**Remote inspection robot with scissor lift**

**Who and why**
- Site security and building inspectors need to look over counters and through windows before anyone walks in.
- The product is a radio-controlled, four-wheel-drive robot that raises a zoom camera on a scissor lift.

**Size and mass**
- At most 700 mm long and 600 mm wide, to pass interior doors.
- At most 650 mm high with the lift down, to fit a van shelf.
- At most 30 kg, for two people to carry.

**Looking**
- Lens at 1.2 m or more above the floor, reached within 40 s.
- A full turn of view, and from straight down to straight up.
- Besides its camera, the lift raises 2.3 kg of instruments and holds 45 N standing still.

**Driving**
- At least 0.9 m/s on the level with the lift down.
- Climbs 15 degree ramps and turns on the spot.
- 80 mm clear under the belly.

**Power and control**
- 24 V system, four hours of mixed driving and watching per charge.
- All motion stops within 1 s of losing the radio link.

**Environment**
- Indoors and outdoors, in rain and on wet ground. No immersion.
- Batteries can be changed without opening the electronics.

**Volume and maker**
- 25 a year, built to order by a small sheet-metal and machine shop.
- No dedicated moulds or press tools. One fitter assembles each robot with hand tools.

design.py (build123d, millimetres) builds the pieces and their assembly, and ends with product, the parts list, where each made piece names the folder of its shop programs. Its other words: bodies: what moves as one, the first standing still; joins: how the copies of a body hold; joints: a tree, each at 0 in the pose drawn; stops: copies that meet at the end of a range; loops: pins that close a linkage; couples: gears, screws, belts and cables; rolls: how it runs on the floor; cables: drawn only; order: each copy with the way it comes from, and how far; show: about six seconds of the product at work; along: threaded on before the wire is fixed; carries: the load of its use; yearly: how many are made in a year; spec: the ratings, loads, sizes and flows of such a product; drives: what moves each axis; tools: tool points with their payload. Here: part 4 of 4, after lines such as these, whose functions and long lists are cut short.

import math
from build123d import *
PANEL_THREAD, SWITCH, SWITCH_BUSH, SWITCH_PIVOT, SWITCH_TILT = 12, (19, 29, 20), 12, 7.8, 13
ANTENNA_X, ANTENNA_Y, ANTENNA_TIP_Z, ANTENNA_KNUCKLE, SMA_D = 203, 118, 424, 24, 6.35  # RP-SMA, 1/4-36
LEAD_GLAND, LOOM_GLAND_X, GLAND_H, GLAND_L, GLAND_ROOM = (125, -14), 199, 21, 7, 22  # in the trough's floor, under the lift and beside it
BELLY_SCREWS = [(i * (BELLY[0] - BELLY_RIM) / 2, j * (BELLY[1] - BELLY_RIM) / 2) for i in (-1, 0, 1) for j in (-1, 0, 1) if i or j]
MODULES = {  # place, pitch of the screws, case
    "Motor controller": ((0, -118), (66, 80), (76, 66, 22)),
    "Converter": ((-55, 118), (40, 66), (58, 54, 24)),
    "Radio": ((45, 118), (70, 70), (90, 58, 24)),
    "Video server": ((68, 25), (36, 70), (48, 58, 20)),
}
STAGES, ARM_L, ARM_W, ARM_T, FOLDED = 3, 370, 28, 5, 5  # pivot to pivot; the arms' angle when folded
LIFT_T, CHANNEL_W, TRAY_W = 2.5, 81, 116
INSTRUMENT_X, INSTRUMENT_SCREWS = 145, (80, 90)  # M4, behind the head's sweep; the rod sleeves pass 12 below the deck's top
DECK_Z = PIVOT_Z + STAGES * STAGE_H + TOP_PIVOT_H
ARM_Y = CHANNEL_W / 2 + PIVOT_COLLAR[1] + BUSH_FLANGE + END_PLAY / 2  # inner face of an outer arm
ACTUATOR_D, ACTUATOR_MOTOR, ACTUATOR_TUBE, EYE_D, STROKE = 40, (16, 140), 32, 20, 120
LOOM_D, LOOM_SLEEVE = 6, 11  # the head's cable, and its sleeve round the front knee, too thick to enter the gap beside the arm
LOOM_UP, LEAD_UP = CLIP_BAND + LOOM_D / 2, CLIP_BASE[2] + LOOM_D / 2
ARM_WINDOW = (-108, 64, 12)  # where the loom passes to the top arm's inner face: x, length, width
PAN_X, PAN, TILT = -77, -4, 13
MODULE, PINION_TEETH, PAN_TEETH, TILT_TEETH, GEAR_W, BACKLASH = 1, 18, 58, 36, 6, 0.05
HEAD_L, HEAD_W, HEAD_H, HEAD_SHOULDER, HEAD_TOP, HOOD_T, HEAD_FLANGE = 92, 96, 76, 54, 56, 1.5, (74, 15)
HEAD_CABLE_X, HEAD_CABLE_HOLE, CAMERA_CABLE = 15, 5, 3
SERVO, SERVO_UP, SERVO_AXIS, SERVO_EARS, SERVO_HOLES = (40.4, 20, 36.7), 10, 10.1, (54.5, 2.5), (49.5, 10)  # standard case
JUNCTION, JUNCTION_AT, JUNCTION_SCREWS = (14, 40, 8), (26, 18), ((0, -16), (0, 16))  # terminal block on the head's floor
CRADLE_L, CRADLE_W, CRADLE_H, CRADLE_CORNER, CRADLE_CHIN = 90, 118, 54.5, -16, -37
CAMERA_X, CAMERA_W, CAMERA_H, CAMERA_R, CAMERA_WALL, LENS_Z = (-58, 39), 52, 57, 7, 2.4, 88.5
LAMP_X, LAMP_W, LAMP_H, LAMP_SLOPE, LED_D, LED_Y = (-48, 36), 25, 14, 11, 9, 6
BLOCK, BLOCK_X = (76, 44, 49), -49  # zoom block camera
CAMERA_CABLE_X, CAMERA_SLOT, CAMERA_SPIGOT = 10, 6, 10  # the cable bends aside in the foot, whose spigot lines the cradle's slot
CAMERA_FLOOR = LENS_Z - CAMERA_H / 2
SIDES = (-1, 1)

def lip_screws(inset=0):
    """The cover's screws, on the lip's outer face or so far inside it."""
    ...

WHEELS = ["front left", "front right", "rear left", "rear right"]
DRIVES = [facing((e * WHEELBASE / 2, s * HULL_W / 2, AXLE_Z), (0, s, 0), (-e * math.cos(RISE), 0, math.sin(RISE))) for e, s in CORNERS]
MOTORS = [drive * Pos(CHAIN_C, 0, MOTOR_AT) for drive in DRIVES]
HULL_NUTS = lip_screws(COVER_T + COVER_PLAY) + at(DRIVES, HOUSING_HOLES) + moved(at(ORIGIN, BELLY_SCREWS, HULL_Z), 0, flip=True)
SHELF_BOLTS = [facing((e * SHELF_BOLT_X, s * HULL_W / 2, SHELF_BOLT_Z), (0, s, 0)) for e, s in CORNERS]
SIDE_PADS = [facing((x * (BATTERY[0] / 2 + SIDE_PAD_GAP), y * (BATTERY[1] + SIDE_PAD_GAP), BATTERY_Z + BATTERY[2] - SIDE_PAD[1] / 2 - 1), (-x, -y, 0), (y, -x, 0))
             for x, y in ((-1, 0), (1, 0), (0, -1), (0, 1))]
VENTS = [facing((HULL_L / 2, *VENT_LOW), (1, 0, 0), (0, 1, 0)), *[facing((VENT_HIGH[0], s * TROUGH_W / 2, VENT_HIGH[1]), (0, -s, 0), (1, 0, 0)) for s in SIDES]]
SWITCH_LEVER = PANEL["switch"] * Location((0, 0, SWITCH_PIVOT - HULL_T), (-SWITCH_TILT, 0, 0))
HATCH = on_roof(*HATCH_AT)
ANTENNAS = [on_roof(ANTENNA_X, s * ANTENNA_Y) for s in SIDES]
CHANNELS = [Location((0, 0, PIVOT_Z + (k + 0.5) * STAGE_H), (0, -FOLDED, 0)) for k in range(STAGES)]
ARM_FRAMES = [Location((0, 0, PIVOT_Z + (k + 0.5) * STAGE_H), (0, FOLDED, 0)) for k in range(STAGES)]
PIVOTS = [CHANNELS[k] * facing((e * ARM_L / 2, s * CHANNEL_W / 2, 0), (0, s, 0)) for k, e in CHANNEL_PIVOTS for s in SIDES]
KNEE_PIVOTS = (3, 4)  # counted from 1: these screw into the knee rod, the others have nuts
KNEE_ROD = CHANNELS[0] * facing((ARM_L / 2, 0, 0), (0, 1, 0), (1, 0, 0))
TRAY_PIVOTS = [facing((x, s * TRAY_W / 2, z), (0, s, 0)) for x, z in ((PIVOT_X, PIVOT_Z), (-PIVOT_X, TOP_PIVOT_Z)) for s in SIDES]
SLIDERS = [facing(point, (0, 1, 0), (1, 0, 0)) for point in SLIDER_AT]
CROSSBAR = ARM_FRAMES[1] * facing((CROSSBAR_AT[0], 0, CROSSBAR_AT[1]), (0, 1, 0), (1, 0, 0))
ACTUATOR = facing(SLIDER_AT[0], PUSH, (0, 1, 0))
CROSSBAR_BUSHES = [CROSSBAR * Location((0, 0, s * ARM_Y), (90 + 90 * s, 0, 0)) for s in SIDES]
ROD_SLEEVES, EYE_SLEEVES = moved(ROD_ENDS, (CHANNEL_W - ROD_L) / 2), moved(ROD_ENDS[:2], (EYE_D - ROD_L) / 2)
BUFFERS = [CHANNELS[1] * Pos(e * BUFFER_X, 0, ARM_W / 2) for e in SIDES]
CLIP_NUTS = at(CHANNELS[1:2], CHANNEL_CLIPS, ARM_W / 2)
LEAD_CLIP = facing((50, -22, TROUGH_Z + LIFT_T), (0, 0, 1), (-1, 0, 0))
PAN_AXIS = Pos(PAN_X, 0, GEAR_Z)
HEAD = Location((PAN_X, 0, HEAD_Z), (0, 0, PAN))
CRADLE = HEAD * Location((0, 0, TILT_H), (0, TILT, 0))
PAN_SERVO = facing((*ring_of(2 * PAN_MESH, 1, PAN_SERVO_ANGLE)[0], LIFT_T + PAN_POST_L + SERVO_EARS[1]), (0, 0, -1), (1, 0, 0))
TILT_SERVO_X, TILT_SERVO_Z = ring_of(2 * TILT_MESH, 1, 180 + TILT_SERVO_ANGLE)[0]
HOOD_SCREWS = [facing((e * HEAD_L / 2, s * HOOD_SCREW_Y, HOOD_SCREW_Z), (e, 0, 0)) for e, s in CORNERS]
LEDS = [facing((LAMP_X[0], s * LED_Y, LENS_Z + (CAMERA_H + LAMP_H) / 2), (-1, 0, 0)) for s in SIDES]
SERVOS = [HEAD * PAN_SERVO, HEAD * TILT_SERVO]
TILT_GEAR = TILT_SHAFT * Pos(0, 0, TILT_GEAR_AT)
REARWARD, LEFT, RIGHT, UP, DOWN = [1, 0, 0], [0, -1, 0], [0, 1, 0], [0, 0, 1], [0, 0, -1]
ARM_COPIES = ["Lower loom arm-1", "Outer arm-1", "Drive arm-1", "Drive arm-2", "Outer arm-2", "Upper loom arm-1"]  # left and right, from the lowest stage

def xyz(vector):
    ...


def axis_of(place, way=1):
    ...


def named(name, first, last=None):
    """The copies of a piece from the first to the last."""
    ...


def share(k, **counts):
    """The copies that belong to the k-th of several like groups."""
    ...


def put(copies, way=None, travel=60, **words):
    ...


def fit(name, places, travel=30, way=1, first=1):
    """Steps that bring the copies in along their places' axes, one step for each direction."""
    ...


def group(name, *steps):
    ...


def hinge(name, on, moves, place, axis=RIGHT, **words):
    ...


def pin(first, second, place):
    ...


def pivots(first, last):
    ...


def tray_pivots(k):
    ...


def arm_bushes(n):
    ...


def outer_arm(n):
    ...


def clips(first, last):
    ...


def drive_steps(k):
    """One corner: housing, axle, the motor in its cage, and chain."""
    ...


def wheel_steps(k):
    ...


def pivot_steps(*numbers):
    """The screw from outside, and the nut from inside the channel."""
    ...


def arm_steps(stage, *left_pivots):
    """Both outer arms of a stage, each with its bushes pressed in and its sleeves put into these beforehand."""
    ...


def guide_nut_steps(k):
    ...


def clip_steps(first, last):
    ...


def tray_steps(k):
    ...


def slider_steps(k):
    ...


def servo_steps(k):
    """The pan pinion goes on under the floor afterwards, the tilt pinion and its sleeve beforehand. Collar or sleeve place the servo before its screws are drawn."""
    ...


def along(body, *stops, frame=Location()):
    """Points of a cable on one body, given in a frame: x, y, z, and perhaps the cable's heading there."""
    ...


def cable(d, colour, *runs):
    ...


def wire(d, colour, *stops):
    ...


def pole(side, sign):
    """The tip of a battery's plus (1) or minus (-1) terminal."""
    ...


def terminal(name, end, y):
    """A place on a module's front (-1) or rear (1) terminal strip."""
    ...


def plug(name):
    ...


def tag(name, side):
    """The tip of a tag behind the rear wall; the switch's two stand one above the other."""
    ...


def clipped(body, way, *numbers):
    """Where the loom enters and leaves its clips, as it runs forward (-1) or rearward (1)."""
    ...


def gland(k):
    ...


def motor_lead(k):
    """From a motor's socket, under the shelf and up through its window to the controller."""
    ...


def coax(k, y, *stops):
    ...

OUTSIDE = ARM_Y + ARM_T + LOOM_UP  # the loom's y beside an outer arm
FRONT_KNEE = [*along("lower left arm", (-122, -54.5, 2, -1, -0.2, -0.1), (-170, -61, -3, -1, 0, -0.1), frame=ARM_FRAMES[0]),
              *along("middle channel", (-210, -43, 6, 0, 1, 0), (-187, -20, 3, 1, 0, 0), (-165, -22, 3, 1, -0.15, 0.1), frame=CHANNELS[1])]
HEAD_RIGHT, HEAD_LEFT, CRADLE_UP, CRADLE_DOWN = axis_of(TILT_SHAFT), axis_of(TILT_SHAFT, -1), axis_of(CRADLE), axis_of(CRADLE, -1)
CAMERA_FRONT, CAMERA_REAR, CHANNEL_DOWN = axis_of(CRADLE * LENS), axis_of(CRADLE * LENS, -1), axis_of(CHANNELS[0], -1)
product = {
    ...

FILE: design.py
    "bodies": {
        "hull": ["Hull-1"],
        **{f"{name} wheel": share(k, Axle=1, Key=2, Axle_sprocket=1, Axle_set_screw=1, Axle_bearing_inner=2, Axle_spacer=1, Hub=1, Hub_washer=1, Hub_screw=1,
                                  Tyre=1, Inner_tube=1, Outer_rim=1, Inner_rim=1, Wheel_bolt=4, Wheel_nut=4) for k, name in enumerate(WHEELS)},
        **{f"{name} motor shaft": share(k, Motor_shaft=1, Motor_sprocket=1, Motor_set_screw=1, Motor_bearing_inner=1) for k, name in enumerate(WHEELS)},
        "switch lever": ["Switch lever-1"],
        "lower left arm": [*outer_arm(1), *clips(1, 4)],
        "lower right arm": outer_arm(2),
        "lower channel": ["Lower channel-1", "Cross brace-1", "Tie plate-1", "Knee rod-1", *pivots(1, 4), *named("Rod sleeve", 1, 2)],
        "lower slider": share(0, Slider_rod=1, Rod_washer=2, Rod_screw=2),
        "middle left arm": outer_arm(3),
        "middle right arm": outer_arm(4),
        "crossbar": ["Crossbar-1"],
        "middle channel": ["Middle channel-1", *pivots(5, 10), *share(0, Buffer_plate=2, Rest_buffer=2, Buffer_screw=2, Clip_nut=3), *clips(5, 7)],
        "upper left arm": outer_arm(5),
        "upper right arm": [*outer_arm(6), *clips(8, 11)],
        "upper channel": ["Upper channel-1", *named("Cross brace", 2, 3), *pivots(11, 14), *named("Rod sleeve", 3, 4)],
        "upper slider": share(1, Slider_rod=1, Rod_washer=2, Rod_screw=2),
        "actuator": share(0, Actuator=1, Eye_sleeve=2),
        "actuator rod": ["Actuator rod-1"],
        "deck": ["Top tray-1", *tray_pivots(1), *share(1, Guide_strip=2, Guide_screw=20, Guide_nut=20), "Loom clip-12", "Deck clip screw-1",
                 *share(0, Pan_base=1, Pan_base_screw=4, Pan_gear=1, Pan_gear_screw=3, Pan_bearing_outer=2, Instrument_nut=4)],
        "head": share(0, Head_frame=1, Spindle=1, Spindle_liner=1, Spindle_clip=1, Spindle_screw=4, Pan_bearing_inner=2, Pan_post=4, Tilt_post=4, Servo=2, Servo_screw=8,
                      Servo_post_screw=8, Junction_block=1, Junction_screw=2, Junction_nut=2, Tilt_bearing_outer=2, Hood=1, Hood_seal=2, Hood_screw=4, Hood_nut=4,
                      Hood_grommet=1, Pinion_bush=1),
        "pan pinion": share(0, Servo_output=1, Pinion=1, Pinion_screw=1),
        "tilt pinion": ["Servo output-2", "Pinion-2", "Pinion sleeve-1", "Sleeve screw-1"],
        "camera": share(0, Cradle=1, Tilt_shaft=1, Tilt_gear=1, Tilt_set_screw=1, Tilt_spacer=1, Tilt_shim=1, Tilt_bearing_inner=2, Cradle_screw=3,
                        Cheek_washer=1, Cheek_screw=1, Camera_shell=1, Zoom_camera=1, Camera_screw=4, Camera_cap=1, Cap_screw=2, Window=1, Lamp=2,
                        Cap_seal=1, Cable_seal=1),
    },
    "joins": [
        *[[copy, host, "press"] for host, counts in (("Hull-1", {"Hull_nut": len(HULL_NUTS)}), ("Shelf-1", {"Shelf_post": 4, "Module_nut": 16, "Board_post": 4}),
                                                     ("Cover-1", {"Hatch_nut": 4}), ("Base tray-1", {"Base_nut": 4}), ("Pan gear-1", {"Pan_bearing_outer": 2}),
                                                     ("Head frame-1", {"Tilt_bearing_outer": 2, "Hood_nut": 4, "Junction_nut": 2, "Pinion_bush": 1}),
                                                     ("Middle channel-1", {"Clip_nut": 3}), ("Top tray-1", {"Instrument_nut": 4})) for copy in share(0, **counts)],
        *[[copy, f"Axle housing-{k + 1}", "press"] for k in range(4) for copy in share(k, Axle_bearing_outer=2)],
        *[[copy, tray_copy, "press"] for k, tray_copy in enumerate(("Base tray-1", "Top tray-1")) for copy in share(k, Guide_nut=20)],
        *[[copy, arm, "press"] for n, arm in enumerate(ARM_COPIES, 1) for copy in arm_bushes(n)],
        *[[copy, "Lower channel-1", "weld"] for copy in ("Cross brace-1", "Tie plate-1")],
        ["Tie plate-1", "Cross brace-1", "weld"],
        *[[copy, "Upper channel-1", "weld"] for copy in named("Cross brace", 2, 3)],
        *[[copy, host, "press"] for k, host in enumerate(("Lower channel-1", "Upper channel-1")) for copy in share(k, Rod_sleeve=2)],
        *[[copy, "Actuator-1", "glue"] for copy in named("Eye sleeve", 1, 2)],
        *[[f"Motor bearing outer-{n}", f"Bearing plate-{n}", "press"] for n in range(1, 5)],
        *[[wall, other, "weld"] for wall in named("Trough wall", 1, 2) for other in ("Cover-1", "Trough floor-1")],
        ["Spindle liner-1", "Spindle-1", "press"],
        ["Socket cap-1", "Charge socket-1", "press"],
        ["Trough floor-1", "Cover-1", "weld"],
        *[[copy, "Hull-1", "glue"] for copy in named("Corner seal", 1, 4)],
        *[["Gasket-1", host, "glue"] for host in ("Cover-1", "Trough floor-1")],
        *[[copy, "Battery clamp-1", "glue"] for copy in share(0, Battery_pad=1, Side_pad=4)],
        *[[copy, "Camera shell-1", "glue"] for copy in share(0, Window=1, Lamp=2, Cable_seal=1)],
        *[[copy, "Hood-1", "glue"] for copy in named("Hood seal", 1, 2)],
        ["Cable clip-1", "Base tray-1", "glue"],
    ],
    "joints": [
        *[hinge(f"{name} wheel", "hull", f"{name} wheel", place, LEFT) for name, place in zip(WHEELS, DRIVES)],
        *[hinge(f"{name} motor", "hull", f"{name} motor shaft", place, LEFT) for name, place in zip(WHEELS, MOTORS)],
        hinge("main switch", "hull", "switch lever", SWITCH_LEVER, range=[0, 2 * SWITCH_TILT], holds_by=["Switch lever-1", "Main switch-1"]),
        hinge("left base pivot", "hull", "lower left arm", TRAY_PIVOTS[0]),
        hinge("right base pivot", "hull", "lower right arm", TRAY_PIVOTS[1]),
        hinge("lower cross", "lower left arm", "lower channel", PIVOTS[0]),
        hinge("lower rod", "lower channel", "lower slider", SLIDERS[0]),
        hinge("lower knee", "lower channel", "middle left arm", PIVOTS[2]),
        hinge("right lower knee", "lower channel", "middle right arm", PIVOTS[3]),
        hinge("middle cross", "middle left arm", "middle channel", PIVOTS[6]),
        hinge("crossbar", "middle left arm", "crossbar", CROSSBAR_BUSHES[0]),
        hinge("left upper knee", "middle channel", "upper left arm", PIVOTS[8]),
        hinge("right upper knee", "middle channel", "upper right arm", PIVOTS[9]),
        hinge("upper cross", "upper left arm", "upper channel", PIVOTS[12]),
        hinge("upper rod", "upper channel", "upper slider", SLIDERS[1]),
        hinge("deck pivot", "upper left arm", "deck", TRAY_PIVOTS[2]),
        hinge("actuator eye", "lower slider", "actuator", SLIDERS[0]),
        {"name": "lift", "type": "slide", "on": "actuator", "moves": "actuator rod", "at": xyz(CROSSBAR.position), "axis": axis_of(ACTUATOR), "range": [0, STROKE]},
        hinge("pan", "deck", "head", PAN_AXIS, UP, range=[-180 - PAN, 180 - PAN]),
        hinge("tilt", "head", "camera", CRADLE, HEAD_RIGHT, range=[-90 - TILT, 90 - TILT]),
        hinge("pan servo", "head", "pan pinion", SERVOS[0], UP),
        hinge("tilt servo", "head", "tilt pinion", SERVOS[1], HEAD_RIGHT),
    ],
    "stops": [{"joint": "lift", "at": 0, "between": ["Rest buffer-1", "Upper channel-1"]}],
    "loops": [
        pin("lower right arm", "lower channel", PIVOTS[1]),
        pin("lower left arm", "middle channel", PIVOTS[4]),
        pin("lower right arm", "middle channel", PIVOTS[5]),
        pin("middle right arm", "middle channel", PIVOTS[7]),
        pin("middle left arm", "upper channel", PIVOTS[10]),
        pin("middle right arm", "upper channel", PIVOTS[11]),
        pin("upper right arm", "upper channel", PIVOTS[13]),
        pin("upper right arm", "deck", TRAY_PIVOTS[3]),
        pin("middle right arm", "crossbar", CROSSBAR_BUSHES[1]),
        pin("actuator rod", "crossbar", CROSSBAR),
        {**pin("hull", "lower slider", SLIDERS[0]), "type": "slot", "along": REARWARD},
        {**pin("deck", "upper slider", SLIDERS[1]), "type": "slot", "along": REARWARD},
    ],
    "couples": [
        *[{"follows": f"{name} motor", "drive": f"{name} wheel", "between": [f"Motor sprocket-{n}", f"Axle sprocket-{n}"], "belt": f"Chain-{n}"}
          for n, name in enumerate(WHEELS, 1)],
        {"follows": "pan servo", "drive": "pan", "ratio": PAN_TEETH / PINION_TEETH, "between": ["Pinion-1", "Pan gear-1"]},
        {"follows": "tilt servo", "drive": "tilt", "ratio": -TILT_TEETH / PINION_TEETH, "between": ["Pinion-2", "Tilt gear-1"]},
    ],
    "drives": [
        *[{"joint": f"{name} wheel", "by": [f"Gear motor-{n}", f"Motor shaft-{n}"], "rated": 3.8, "peak": 6.7, "speed": 462} for n, name in enumerate(WHEELS, 1)],
        # 120 mm of stroke raise the deck by 856 in 30 s; leaving the buffers asks 1400 N with the payload, friction included.
        {"joint": "lift", "by": ["Actuator-1", "Actuator rod-1"], "rated": 2500, "peak": 2500, "speed": 4, "brake": True},
        # The servos are rated at a third of their stall torque. With their travel set to the axes' ranges they step 0.2 degrees in pan and 0.1 in tilt.
        {"joint": "pan", "by": ["Servo-1", "Servo output-1"], "rated": 1, "peak": 3, "speed": 60},
        {"joint": "tilt", "by": ["Servo-2", "Servo output-2"], "rated": 0.6, "peak": 1.9, "speed": 60},
    ],
    "tools": [{"on": "Top tray-1", "at": [INSTRUMENT_X, 0, round(DECK_Z, 1)], "payload_kg": 2.3}],  # amid the four nuts that take the instruments
    "carries": [{"on": ["Top tray-1"], "newtons": 45}],  # standing still
    "rolls": {"along": [-1, 0, 0], "wheels": [[f"{name} wheel", f"Tyre-{n}"] for n, name in enumerate(WHEELS, 1)]},
    # 24 V, 20 A: two batteries in series, fuse and main switch, to the motor controller and the converter. The switch cuts every drive.
    #   Wheel motors, 2.8 A rated: a channel each, limited to 5 A, by a lead of 2 x 0.75 mm2 and four cores for the encoder. By the encoders
    #   the controller holds the robot still on a slope; there is no brake, so it is switched off on level ground with the lift folded.
    #   The controller reports the batteries' volts: at 23 V the operator is warned and the lift only sinks, before the cut-off at 21.
    #   The charge socket has a 3 A fuse of its own, behind the main one, and a cap. The batteries' leads reach with their plate lowered by 80.
    # 12 V, 10 A: converter to radio (0.4 A) and control board (8 A fuse); by a 1.5 A fuse on it to video server (0.3 A), camera (0.4 A) and lamps.
    #   Lift actuator, 4 A, by a lead of 2 x 0.5 mm2 and three cores for its potentiometer: two relays on the board set its direction while no current
    #   flows, then a transistor ramps it up. A shunt measures its current. Rising, the limit follows the potentiometer, at 1.5 times the rod's force
    #   with the payload: 1800 N folded, 680 at 20 degrees, 410 at the top or with the potentiometer's lead broken. A blocked deck then presses with 50 N,
    #   and the middle arms bear 35 MPa at the crossbar (185 at the actuator's full force). Sinking, 1 A stops it on the buffers. No limit saves
    #   a finger in the open scissor, which closes under its weight: it moves only while the operator holds the key, with people clear of it.
    #   Above a quarter of the stroke the wheels keep to 0.2 m/s and 0.5 m/s2; raised and loaded, the robot tips at 3.5 m/s2, at 1 on 15 degrees.
    #   Beyond 5 degrees from level the board's tilt sensor lets the lift only sink, and holds the wheels until it is down.
    # 6 V, 3 A: the board's step-down converter and a 3 A fuse, by the loom to both servos, which measure their own angles.
    #   The loom: 2 x 0.75 mm2 for the servos (0.3 V lost), 6 x 0.14 for signals, lamps and the camera's own supply and return, and a 75 ohm coax,
    #   which goes on past the board's plug to the video server. In the head, ways 1 to 8 of the terminal block take the cores in the order
    #   of that plug, and ways 9 and 10 the coax's core and screen.
    # 5 V, 0.1 A: the board's regulator, for the microcontroller. It talks to radio, motor controller and camera by serial lines,
    #   and starts to brake all motion within 0.5 s of losing the link, so that it stands within 1 s.
    "cables": [
        wire(3, "red", (*pole(-1, 1), 0, -1, 0), (-76, -115, 146, -1, 0, -0.4), (-92, -95, 136, 0, 1, -0.1), (-92, 90, 124, 0, 1, 0), (-62, 113, 115, 1, 0, 0),
             (48, 112, 111, 1, 0, 0), (*pole(1, -1), 0, -1, 0)),
        wire(3, "red", (*pole(1, 1), 0, 1, 0), (76, 115, 146, 1, 0, -0.4), (102, 95, 131), (128, 42, 122), (160, 4, 142, 1, -0.3, 0.8), (*tag("fuse", 1), 1, 0, 0)),
        wire(3, "red", (*tag("fuse", -1), -1, 0, 0), (167, -15, 146, 0, -1, -0.3), (179, -37, 141, 1, -1, -0.1), (*tag("switch", -1), 1, 0, 0)),
        wire(3, "red", (*tag("switch", 1), -1, 0, 0), (174, -56, 142), (150, -85, 124), (105, -127, 142, -1, 0, 0.8), (74, -127, 170, -1, 0, 0.8),
             (*terminal("Motor controller", 1, -9), -1, 0, 0)),
        wire(3, "black", (*pole(-1, -1), 0, -1, 0), (-35, -128, 114, 1, 0, 0), (55, -133, 131, 1, 0, 0.3), (76, -133, 160, 0, 0, 1),
             (*terminal("Motor controller", 1, -15), -1, 0, 0)),
        wire(3, "red", (*tag("fuse", -1), -1, 0, 0), (167, 6, 155, 0, 1, 0.3), (167, 30, 153, 0, 1, -0.2), (*tag("charge fuse", -1), 1, 0, 0)),
        wire(2, "red", (*tag("charge fuse", 1), -1, 0, 0), (170, 57, 150, 0, 1, 0), (184, 81, 150), (*tag("socket", -1), 1, 0, 0)),
        wire(2, "black", (*tag("socket", 1), -1, 0, 0), (180, 80, 126), (130, -30, 113), (85, -110, 109, -1, -0.3, 0), (-48, -112, 108, -1, 0, 0),
             (*pole(-1, -1), 0, 1, 0)),
        *[motor_lead(k) for k in range(4)],
        wire(4, "grey", (*terminal("Motor controller", -1, 20), -1, 0, 0), (-104, -50, 194, 0, 1, 0), (-108, 60, 194), (-114, 108, 191, 0, 1, 0),
             (*terminal("Converter", -1, 12), 1, 0, 0)),
        wire(4, "grey", (*terminal("Converter", -1, -14), -1, 0, 0), (-103, 88, 189, 0, -1, 0), (-86, 70, 191, 1, -0.3, 0), (-62, 62, 191, 1, -0.3, 0), (*plug("supply"), 0, -1, 0)),
        wire(4, "grey", (*terminal("Converter", 1, 8), 1, 0, 0), (*terminal("Radio", -1, 8), 1, 0, 0)),
        wire(3, "grey", (*plug("radio"), 0, 1, 0), (-16, 88, 190, 0, 1, 0), (*terminal("Radio", -1, -17), 1, 0, 0)),
        wire(3, "grey", (*plug("drive"), 0, -1, 0), (18, -64, 191, 1, -0.2, 0), (44, -68, 190, 1, -0.2, 0), (58, -83, 189, 0, -1, 0),
             (*terminal("Motor controller", 1, 20), -1, 0, 0)),
        wire(4, "grey", (*plug("video"), 1, 0, 0), (*terminal("Video server", -1, 1), 1, 0, 0)),
        wire(2, "black", (*plug("head"), 1, 0.6, 0), (*terminal("Video server", -1, -14), 1, 0, 0)),
        wire(4, "blue", (*terminal("Video server", 1, 12), 1, 0, 0), (116, 68, 190, 0, 1, 0), (*terminal("Radio", 1, -18), -1, 0, 0)),
        coax(0, -6, (150, 85, 194), (178, 0, 198, 0, -1, 0), (172, -92, 194, 0, -1, 0)),

        coax(1, 8, (112, 132, 205, 0, 0.1, 1), (132, 136, 246, 1, 0, 0), (155, 126, 214, 0.2, -0.3, -1), (176, ANTENNA_Y, 198, 1, 0, 0)),
        cable(4, "black",  # the actuator's lead; this, the loom and both coaxes have a loop inside, so that the cover lifts far enough to unplug them
              along("hull", (*plug("lift"), 1, 0, 0), (88, -33, 192, 1, -0.1, 0), (152, -44, 193, 1, 0, 0), (167, -29, 193, 0, 1, 0), (152, LEAD_GLAND[1], 192, -1, 0, 0),
                    (LEAD_GLAND[0] + 12, LEAD_GLAND[1], 192, -1, 0, 0)),
              gland(0), along("hull", (LEAD_GLAND[0] - 15, -16, 246, -1, -0.1, 0)), along("hull", (0, 0, LEAD_UP, 1, 0, 0), frame=LEAD_CLIP),
              along("actuator", (-29, -8, 62, 0, 0.2, -1), (-ACTUATOR_D / 2, 0, 34, 1, 0.2, -1), frame=ACTUATOR)),
        cable(LOOM_D, "black",  # the head's loom loops round the pivots, and is longest folded; from the last clip on its cores lie loose, to twist
              along("hull", (*plug("head"), 1, 0, 0), (56, -16, 190, 1, -0.2, 0), (100, -17, 188, 1, 0.3, 0), (150, 22, 188, 1, 0.6, 0), (180, 28, 188, 1, 0, 0),
                    (201, 5, 188, 0, -1, 0), (LOOM_GLAND_X, -48, 185, 0, -1, 0)),
              gland(1), along("lower left arm", (168, -63, 19, -1, 0.2, 0), frame=ARM_FRAMES[0]), clipped("lower left arm", -1, 1, 2, 3, 4), FRONT_KNEE,
              clipped("middle channel", 1, 5, 6, 7), along("middle channel", (175, -4, 2, 1, 1, -0.2), (208, 40, -7, 0, 1, 0), frame=CHANNELS[1]),
              along("upper right arm", (172, 60, -2, -1, 0, -0.1), frame=ARM_FRAMES[2]), clipped("upper right arm", -1, 8, 9, 10),
              along("upper right arm", (-72, OUTSIDE, -2, -1, 0, 0.15), (ARM_WINDOW[0], ARM_Y + ARM_T / 2, 0.5, -1, -0.27, 0), frame=ARM_FRAMES[2]),
              clipped("upper right arm", -1, 11), along("upper right arm", (-ARM_L / 2, 12, 0, 0, -1, 0.2), frame=ARM_FRAMES[2]),
              along("deck", (-162, -11, 345, 1, 0, 0.25)), clipped("deck", 1, 12), along("deck", (PAN_X - 19, -3, 333, 1, 0.15, -0.1), (PAN_X, 0, 351, 0, 0, 1)),
              along("head", (0, 0, 12, 0, 0, 1), (14.5, 12, 31, 14.5, 12, 0), (29, 24, LIFT_T + JUNCTION[2], 0, 0, -1), frame=HEAD)),
        cable(LOOM_SLEEVE, "black", FRONT_KNEE),  # the loom's sleeve
        cable(2.5, "black", along("head", (JUNCTION_AT[0], JUNCTION_AT[1] - JUNCTION[1] / 2, 7, 0, -1, 0), (24, PAN_SERVO.position.Y + SERVO[1] / 2, 13, 0, -1, 0), frame=HEAD)),
        cable(2.5, "black", along("head", (19, 26, 7, -1, 0, 0), (TILT_SERVO_X + SERVO[1] / 2, 16, 20, -1, 0, 0), frame=HEAD)),
        cable(CAMERA_CABLE, "black",  # camera and lamps: four cores and the coax, with a loop for the tilt
              along("head", (28, 10, LIFT_T + JUNCTION[2], 0, 0, 1), (HEAD_CABLE_X, 0, HEAD_H - 6, 0, 0, 1), (HEAD_CABLE_X, 0, HEAD_H + 1, 0, 0, 1),
                    (9, -9, 88, -0.7, -1, 0), (-2, -32, 90, 0, -1, 0), (11, -46, 94, 1, 0, 0.2), frame=HEAD),
              along("camera", (CAMERA_CABLE_X + 2, -32, CRADLE_H - 7, 0, 1, 0.1), (CAMERA_CABLE_X, -9, CRADLE_H - 4.7, 0, 1, 0), (CAMERA_CABLE_X, 0, CRADLE_H + 4.5, 0, 0, 1),
                    (CAMERA_CABLE_X, 0, CAMERA_FLOOR + CAMERA_WALL + 12, 0, 0, 1), frame=CRADLE)),
        *[cable(1.5, "red", along("camera", (LAMP_X[0] + 8, s * LED_Y, LEDS[0].position.Z, 1, 0, 0), (LAMP_X[0] + 14, s * LED_Y, LEDS[0].position.Z - 6, 0, 0, -1),
                                  (LAMP_X[0] + 14, s * LED_Y, CAMERA_FLOOR + CAMERA_WALL + BLOCK[2], 0, 0, -1), frame=CRADLE)) for s in SIDES],
    ],
    "order": [
        put("Hull-1"),
        *fit("Hull nut", HULL_NUTS, 15, -1),
        put(named("Corner seal", 1, 4), UP, 110),  # from a cartridge
        *[step for k in range(4) for step in drive_steps(k)],
        put(["Main switch-1", "Switch lever-1"], path=[[-13, 0, 0], axis_of(SWITCH_LEVER, -17), [0, 0, 100]]),
        put("Panel nut-1", path=[[12, 0, 0], axis_of(SWITCH_LEVER, 30)]),
        put(["Fuse holder-1", "Charge fuse-1", "Charge socket-1", "Vent-1"], REARWARD), put("Socket cap-1", REARWARD),
        put(named("Panel nut", 2, 3), path=[[-46, 0, 0], [0, 0, 100]]), put(["Panel nut-4", "Vent nut-1"], path=[[-20, 0, 0], [0, 0, 130]]),
        group("shelf",
              put("Shelf-1"), *fit("Shelf post", SHELF_BOLTS, way=-1), put(share(0, Module_nut=16, Board_post=4), DOWN),
              put([f"{name}-1" for name in (*MODULES, "Control board")], UP), put(share(0, Module_screw=16, Board_screw=4), UP)),
        put("@shelf", UP, 120), *fit("Shelf screw", SHELF_BOLTS),

        group("head",
              put("Head frame-1"), *fit("Hood nut", [HEAD * place for place in HOOD_SCREWS], 15, -1), put(named("Junction nut", 1, 2), DOWN),
              put("Pinion bush-1", HEAD_LEFT, 15),
              put("Spindle-1", DOWN), put(named("Spindle screw", 1, 4), UP, 100),
              put(["Spindle liner-1", "Junction block-1"], UP, 100), put(named("Junction screw", 1, 2), UP, 100),
              *servo_steps(0),
              put(share(0, Tilt_bearing_outer=1, Tilt_bearing_inner=1), HEAD_LEFT), put(share(1, Tilt_bearing_outer=1, Tilt_bearing_inner=1), HEAD_RIGHT),
              put("Tilt gear-1", UP), put("Tilt shaft-1", HEAD_RIGHT, 130),
              put("Tilt set screw-1", Plane(TILT_GEAR).x_dir), put("Tilt spacer-1", HEAD_LEFT), put("Tilt shim-1", HEAD_LEFT), *servo_steps(1),
              group("hood", put("Hood-1"), put("Hood grommet-1", UP), put(named("Hood seal", 1, 2), DOWN, 100)),
              put("@hood", UP, 100), *fit("Hood screw", [HEAD * place for place in HOOD_SCREWS]),
              group("camera",
                    put("Camera shell-1"), put(share(0, Window=1, Lamp=2), CAMERA_FRONT), put("Zoom camera-1", CAMERA_REAR, 110),
                    put("Cable seal-1", CRADLE_DOWN), group("cap", put("Camera cap-1"), put("Cap seal-1", CAMERA_FRONT)),
                    put("@cap", CAMERA_REAR), put(named("Cap screw", 1, 2), CRADLE_DOWN),
                    put("Cradle-1", CRADLE_DOWN), put(named("Camera screw", 1, 4), CRADLE_DOWN, 100)),
              put("@camera", CRADLE_UP, 120), put(named("Cradle screw", 1, 3), HEAD_RIGHT), put("Cheek washer-1", HEAD_LEFT), put("Cheek screw-1", HEAD_LEFT)),
        group("deck",
              put("Pan base-1"), put("Pan gear-1", UP), put(named("Pan gear screw", 1, 3), UP),
              put(share(0, Pan_bearing_outer=1, Pan_bearing_inner=1), DOWN), put(share(1, Pan_bearing_outer=1, Pan_bearing_inner=1), UP),
              put("@head", UP), put("Spindle clip-1", DOWN),
              group("top", put("Top tray-1"), *guide_nut_steps(1), put(named("Instrument nut", 1, 4), DOWN, 15)), put("@top", DOWN), put(named("Pan base screw", 1, 4), DOWN),
              put("Loom clip-12", DOWN), put("Deck clip screw-1", DOWN)),
        group("lift",
              group("lower stage",
                    put("Lower channel-1"), put("Cross brace-1", CHANNEL_DOWN), put("Tie plate-1", CHANNEL_DOWN),
                    *fit("Rod sleeve", ROD_SLEEVES[:2]), *arm_steps(0, 1, 5), *fit("Pivot screw", PIVOTS[:2]),
                    *[put(f"Pivot nut-{n}", path=[axis_of(PIVOTS[n - 1], -20), [0, 0, 60]]) for n in (1, 2)], *clip_steps(1, 4)),  # through the actuator's slot
              group("middle stage",
                    put(["Actuator-1", "Actuator rod-1"]), *fit("Eye sleeve", EYE_SLEEVES), put("Crossbar-1", LEFT, 100),
                    group("middle", put("Middle channel-1"), *fit("Clip nut", CLIP_NUTS, 15),
                          *[put(share(k, Buffer_plate=1, Rest_buffer=1), axis_of(BUFFERS[k])) for k in range(2)],
                          *fit("Buffer screw", BUFFERS, way=-1), *clip_steps(5, 7)),
                    put("@middle", UP), *arm_steps(1, 3, 7, 11), *pivot_steps(7, 8)),
              group("upper stage",
                    put("Upper channel-1"), put(named("Cross brace", 2, 3), CHANNEL_DOWN), *fit("Rod sleeve", ROD_SLEEVES[2:], first=3),
                    *arm_steps(2, 9, 13), *pivot_steps(13, 14), *clip_steps(8, 11)),
              put("@middle stage"), put("@lower stage", path=[[10, 0, 0], [0, 0, -60]]),
              put("Knee rod-1", Plane(KNEE_ROD).x_dir, 30), *pivot_steps(*KNEE_PIVOTS, 5, 6),
              put("@upper stage", UP), *pivot_steps(9, 10, 11, 12),
              *fit("Tray sleeve", TRAY_PIVOTS),
              group("base", put("Base tray-1"), put(named("Base nut", 1, 4), UP), *guide_nut_steps(0), put("Cable clip-1", UP)),
              put("@base", path=[[-6, 0, 0], [0, 0, -60]]), *tray_steps(0), *slider_steps(0),  # each tray is hooked over the rod sleeves, past its guide's nuts
              put("@deck", turn={"at": xyz(SLIDERS[1].position), "axis": RIGHT, "angle": 6}, path=[[8, 0, -0.8], [6, 0, 60]]), *tray_steps(1), *slider_steps(1)),
        group("cover",
              put("Cover-1"), put(named("Trough wall", 1, 2), DOWN, 100), put("Trough floor-1", DOWN), put("Gasket-1", DOWN, 100),
              put(named("Hatch nut", 1, 4), axis_of(HATCH, -1)), *[put(copies, axis_of(HATCH)) for copies in ("Hatch seal-1", "Hatch-1", named("Hatch screw", 1, 4))],
              *fit("Antenna jack", ANTENNAS, 15, -1), *fit("Jack nut", ANTENNAS), put(named("Gland", 1, 2), UP), put(named("Gland nut", 1, 2), DOWN),
              *fit("Vent", VENTS[1:], first=2), *fit("Vent nut", VENTS[1:], 15, -1, 2),
              put("@lift", UP, 100), put(named("Base screw", 1, 4), DOWN)),
        put("@cover", UP, 100), *fit("Cover screw", lip_screws()), *fit("Antenna", ANTENNAS),
        *[step for k in range(4) for step in wheel_steps(k)],
        group("batteries",
              put("Battery plate-1"), put("Battery seal-1", UP), put("Battery-1", UP, 100), put("Battery-2", UP, 100),
              group("clamp", put("Battery clamp-1"), put("Battery pad-1", DOWN, 80), *fit("Side pad", SIDE_PADS)), put("@clamp", UP, 100),
              put(named("Clamp screw", 1, 4), DOWN), put(named("Clamp nut", 1, 4), UP, 100)),
        put("@batteries", DOWN, 80), put(named("Battery plate screw", 1, len(BELLY_SCREWS)), DOWN),
    ],
    "show": [
        {"move": {"roll": 400}, "seconds": 1.2},
        {"move": {"lift": STROKE}, "seconds": 2},
        {"move": {"pan": 120, "tilt": -45}, "seconds": 1.2},
        {"light": True, "seconds": 0.3},
        {"move": {"pan": -100, "tilt": 30}, "seconds": 1.5},
        {"move": {"pan": 0, "tilt": 0, "lift": 0}, "seconds": 1.8},
    ],
    "spec": {"size": [610, 546, None], "grams": 24500, "volts": 24, "run_hours": 4},
}
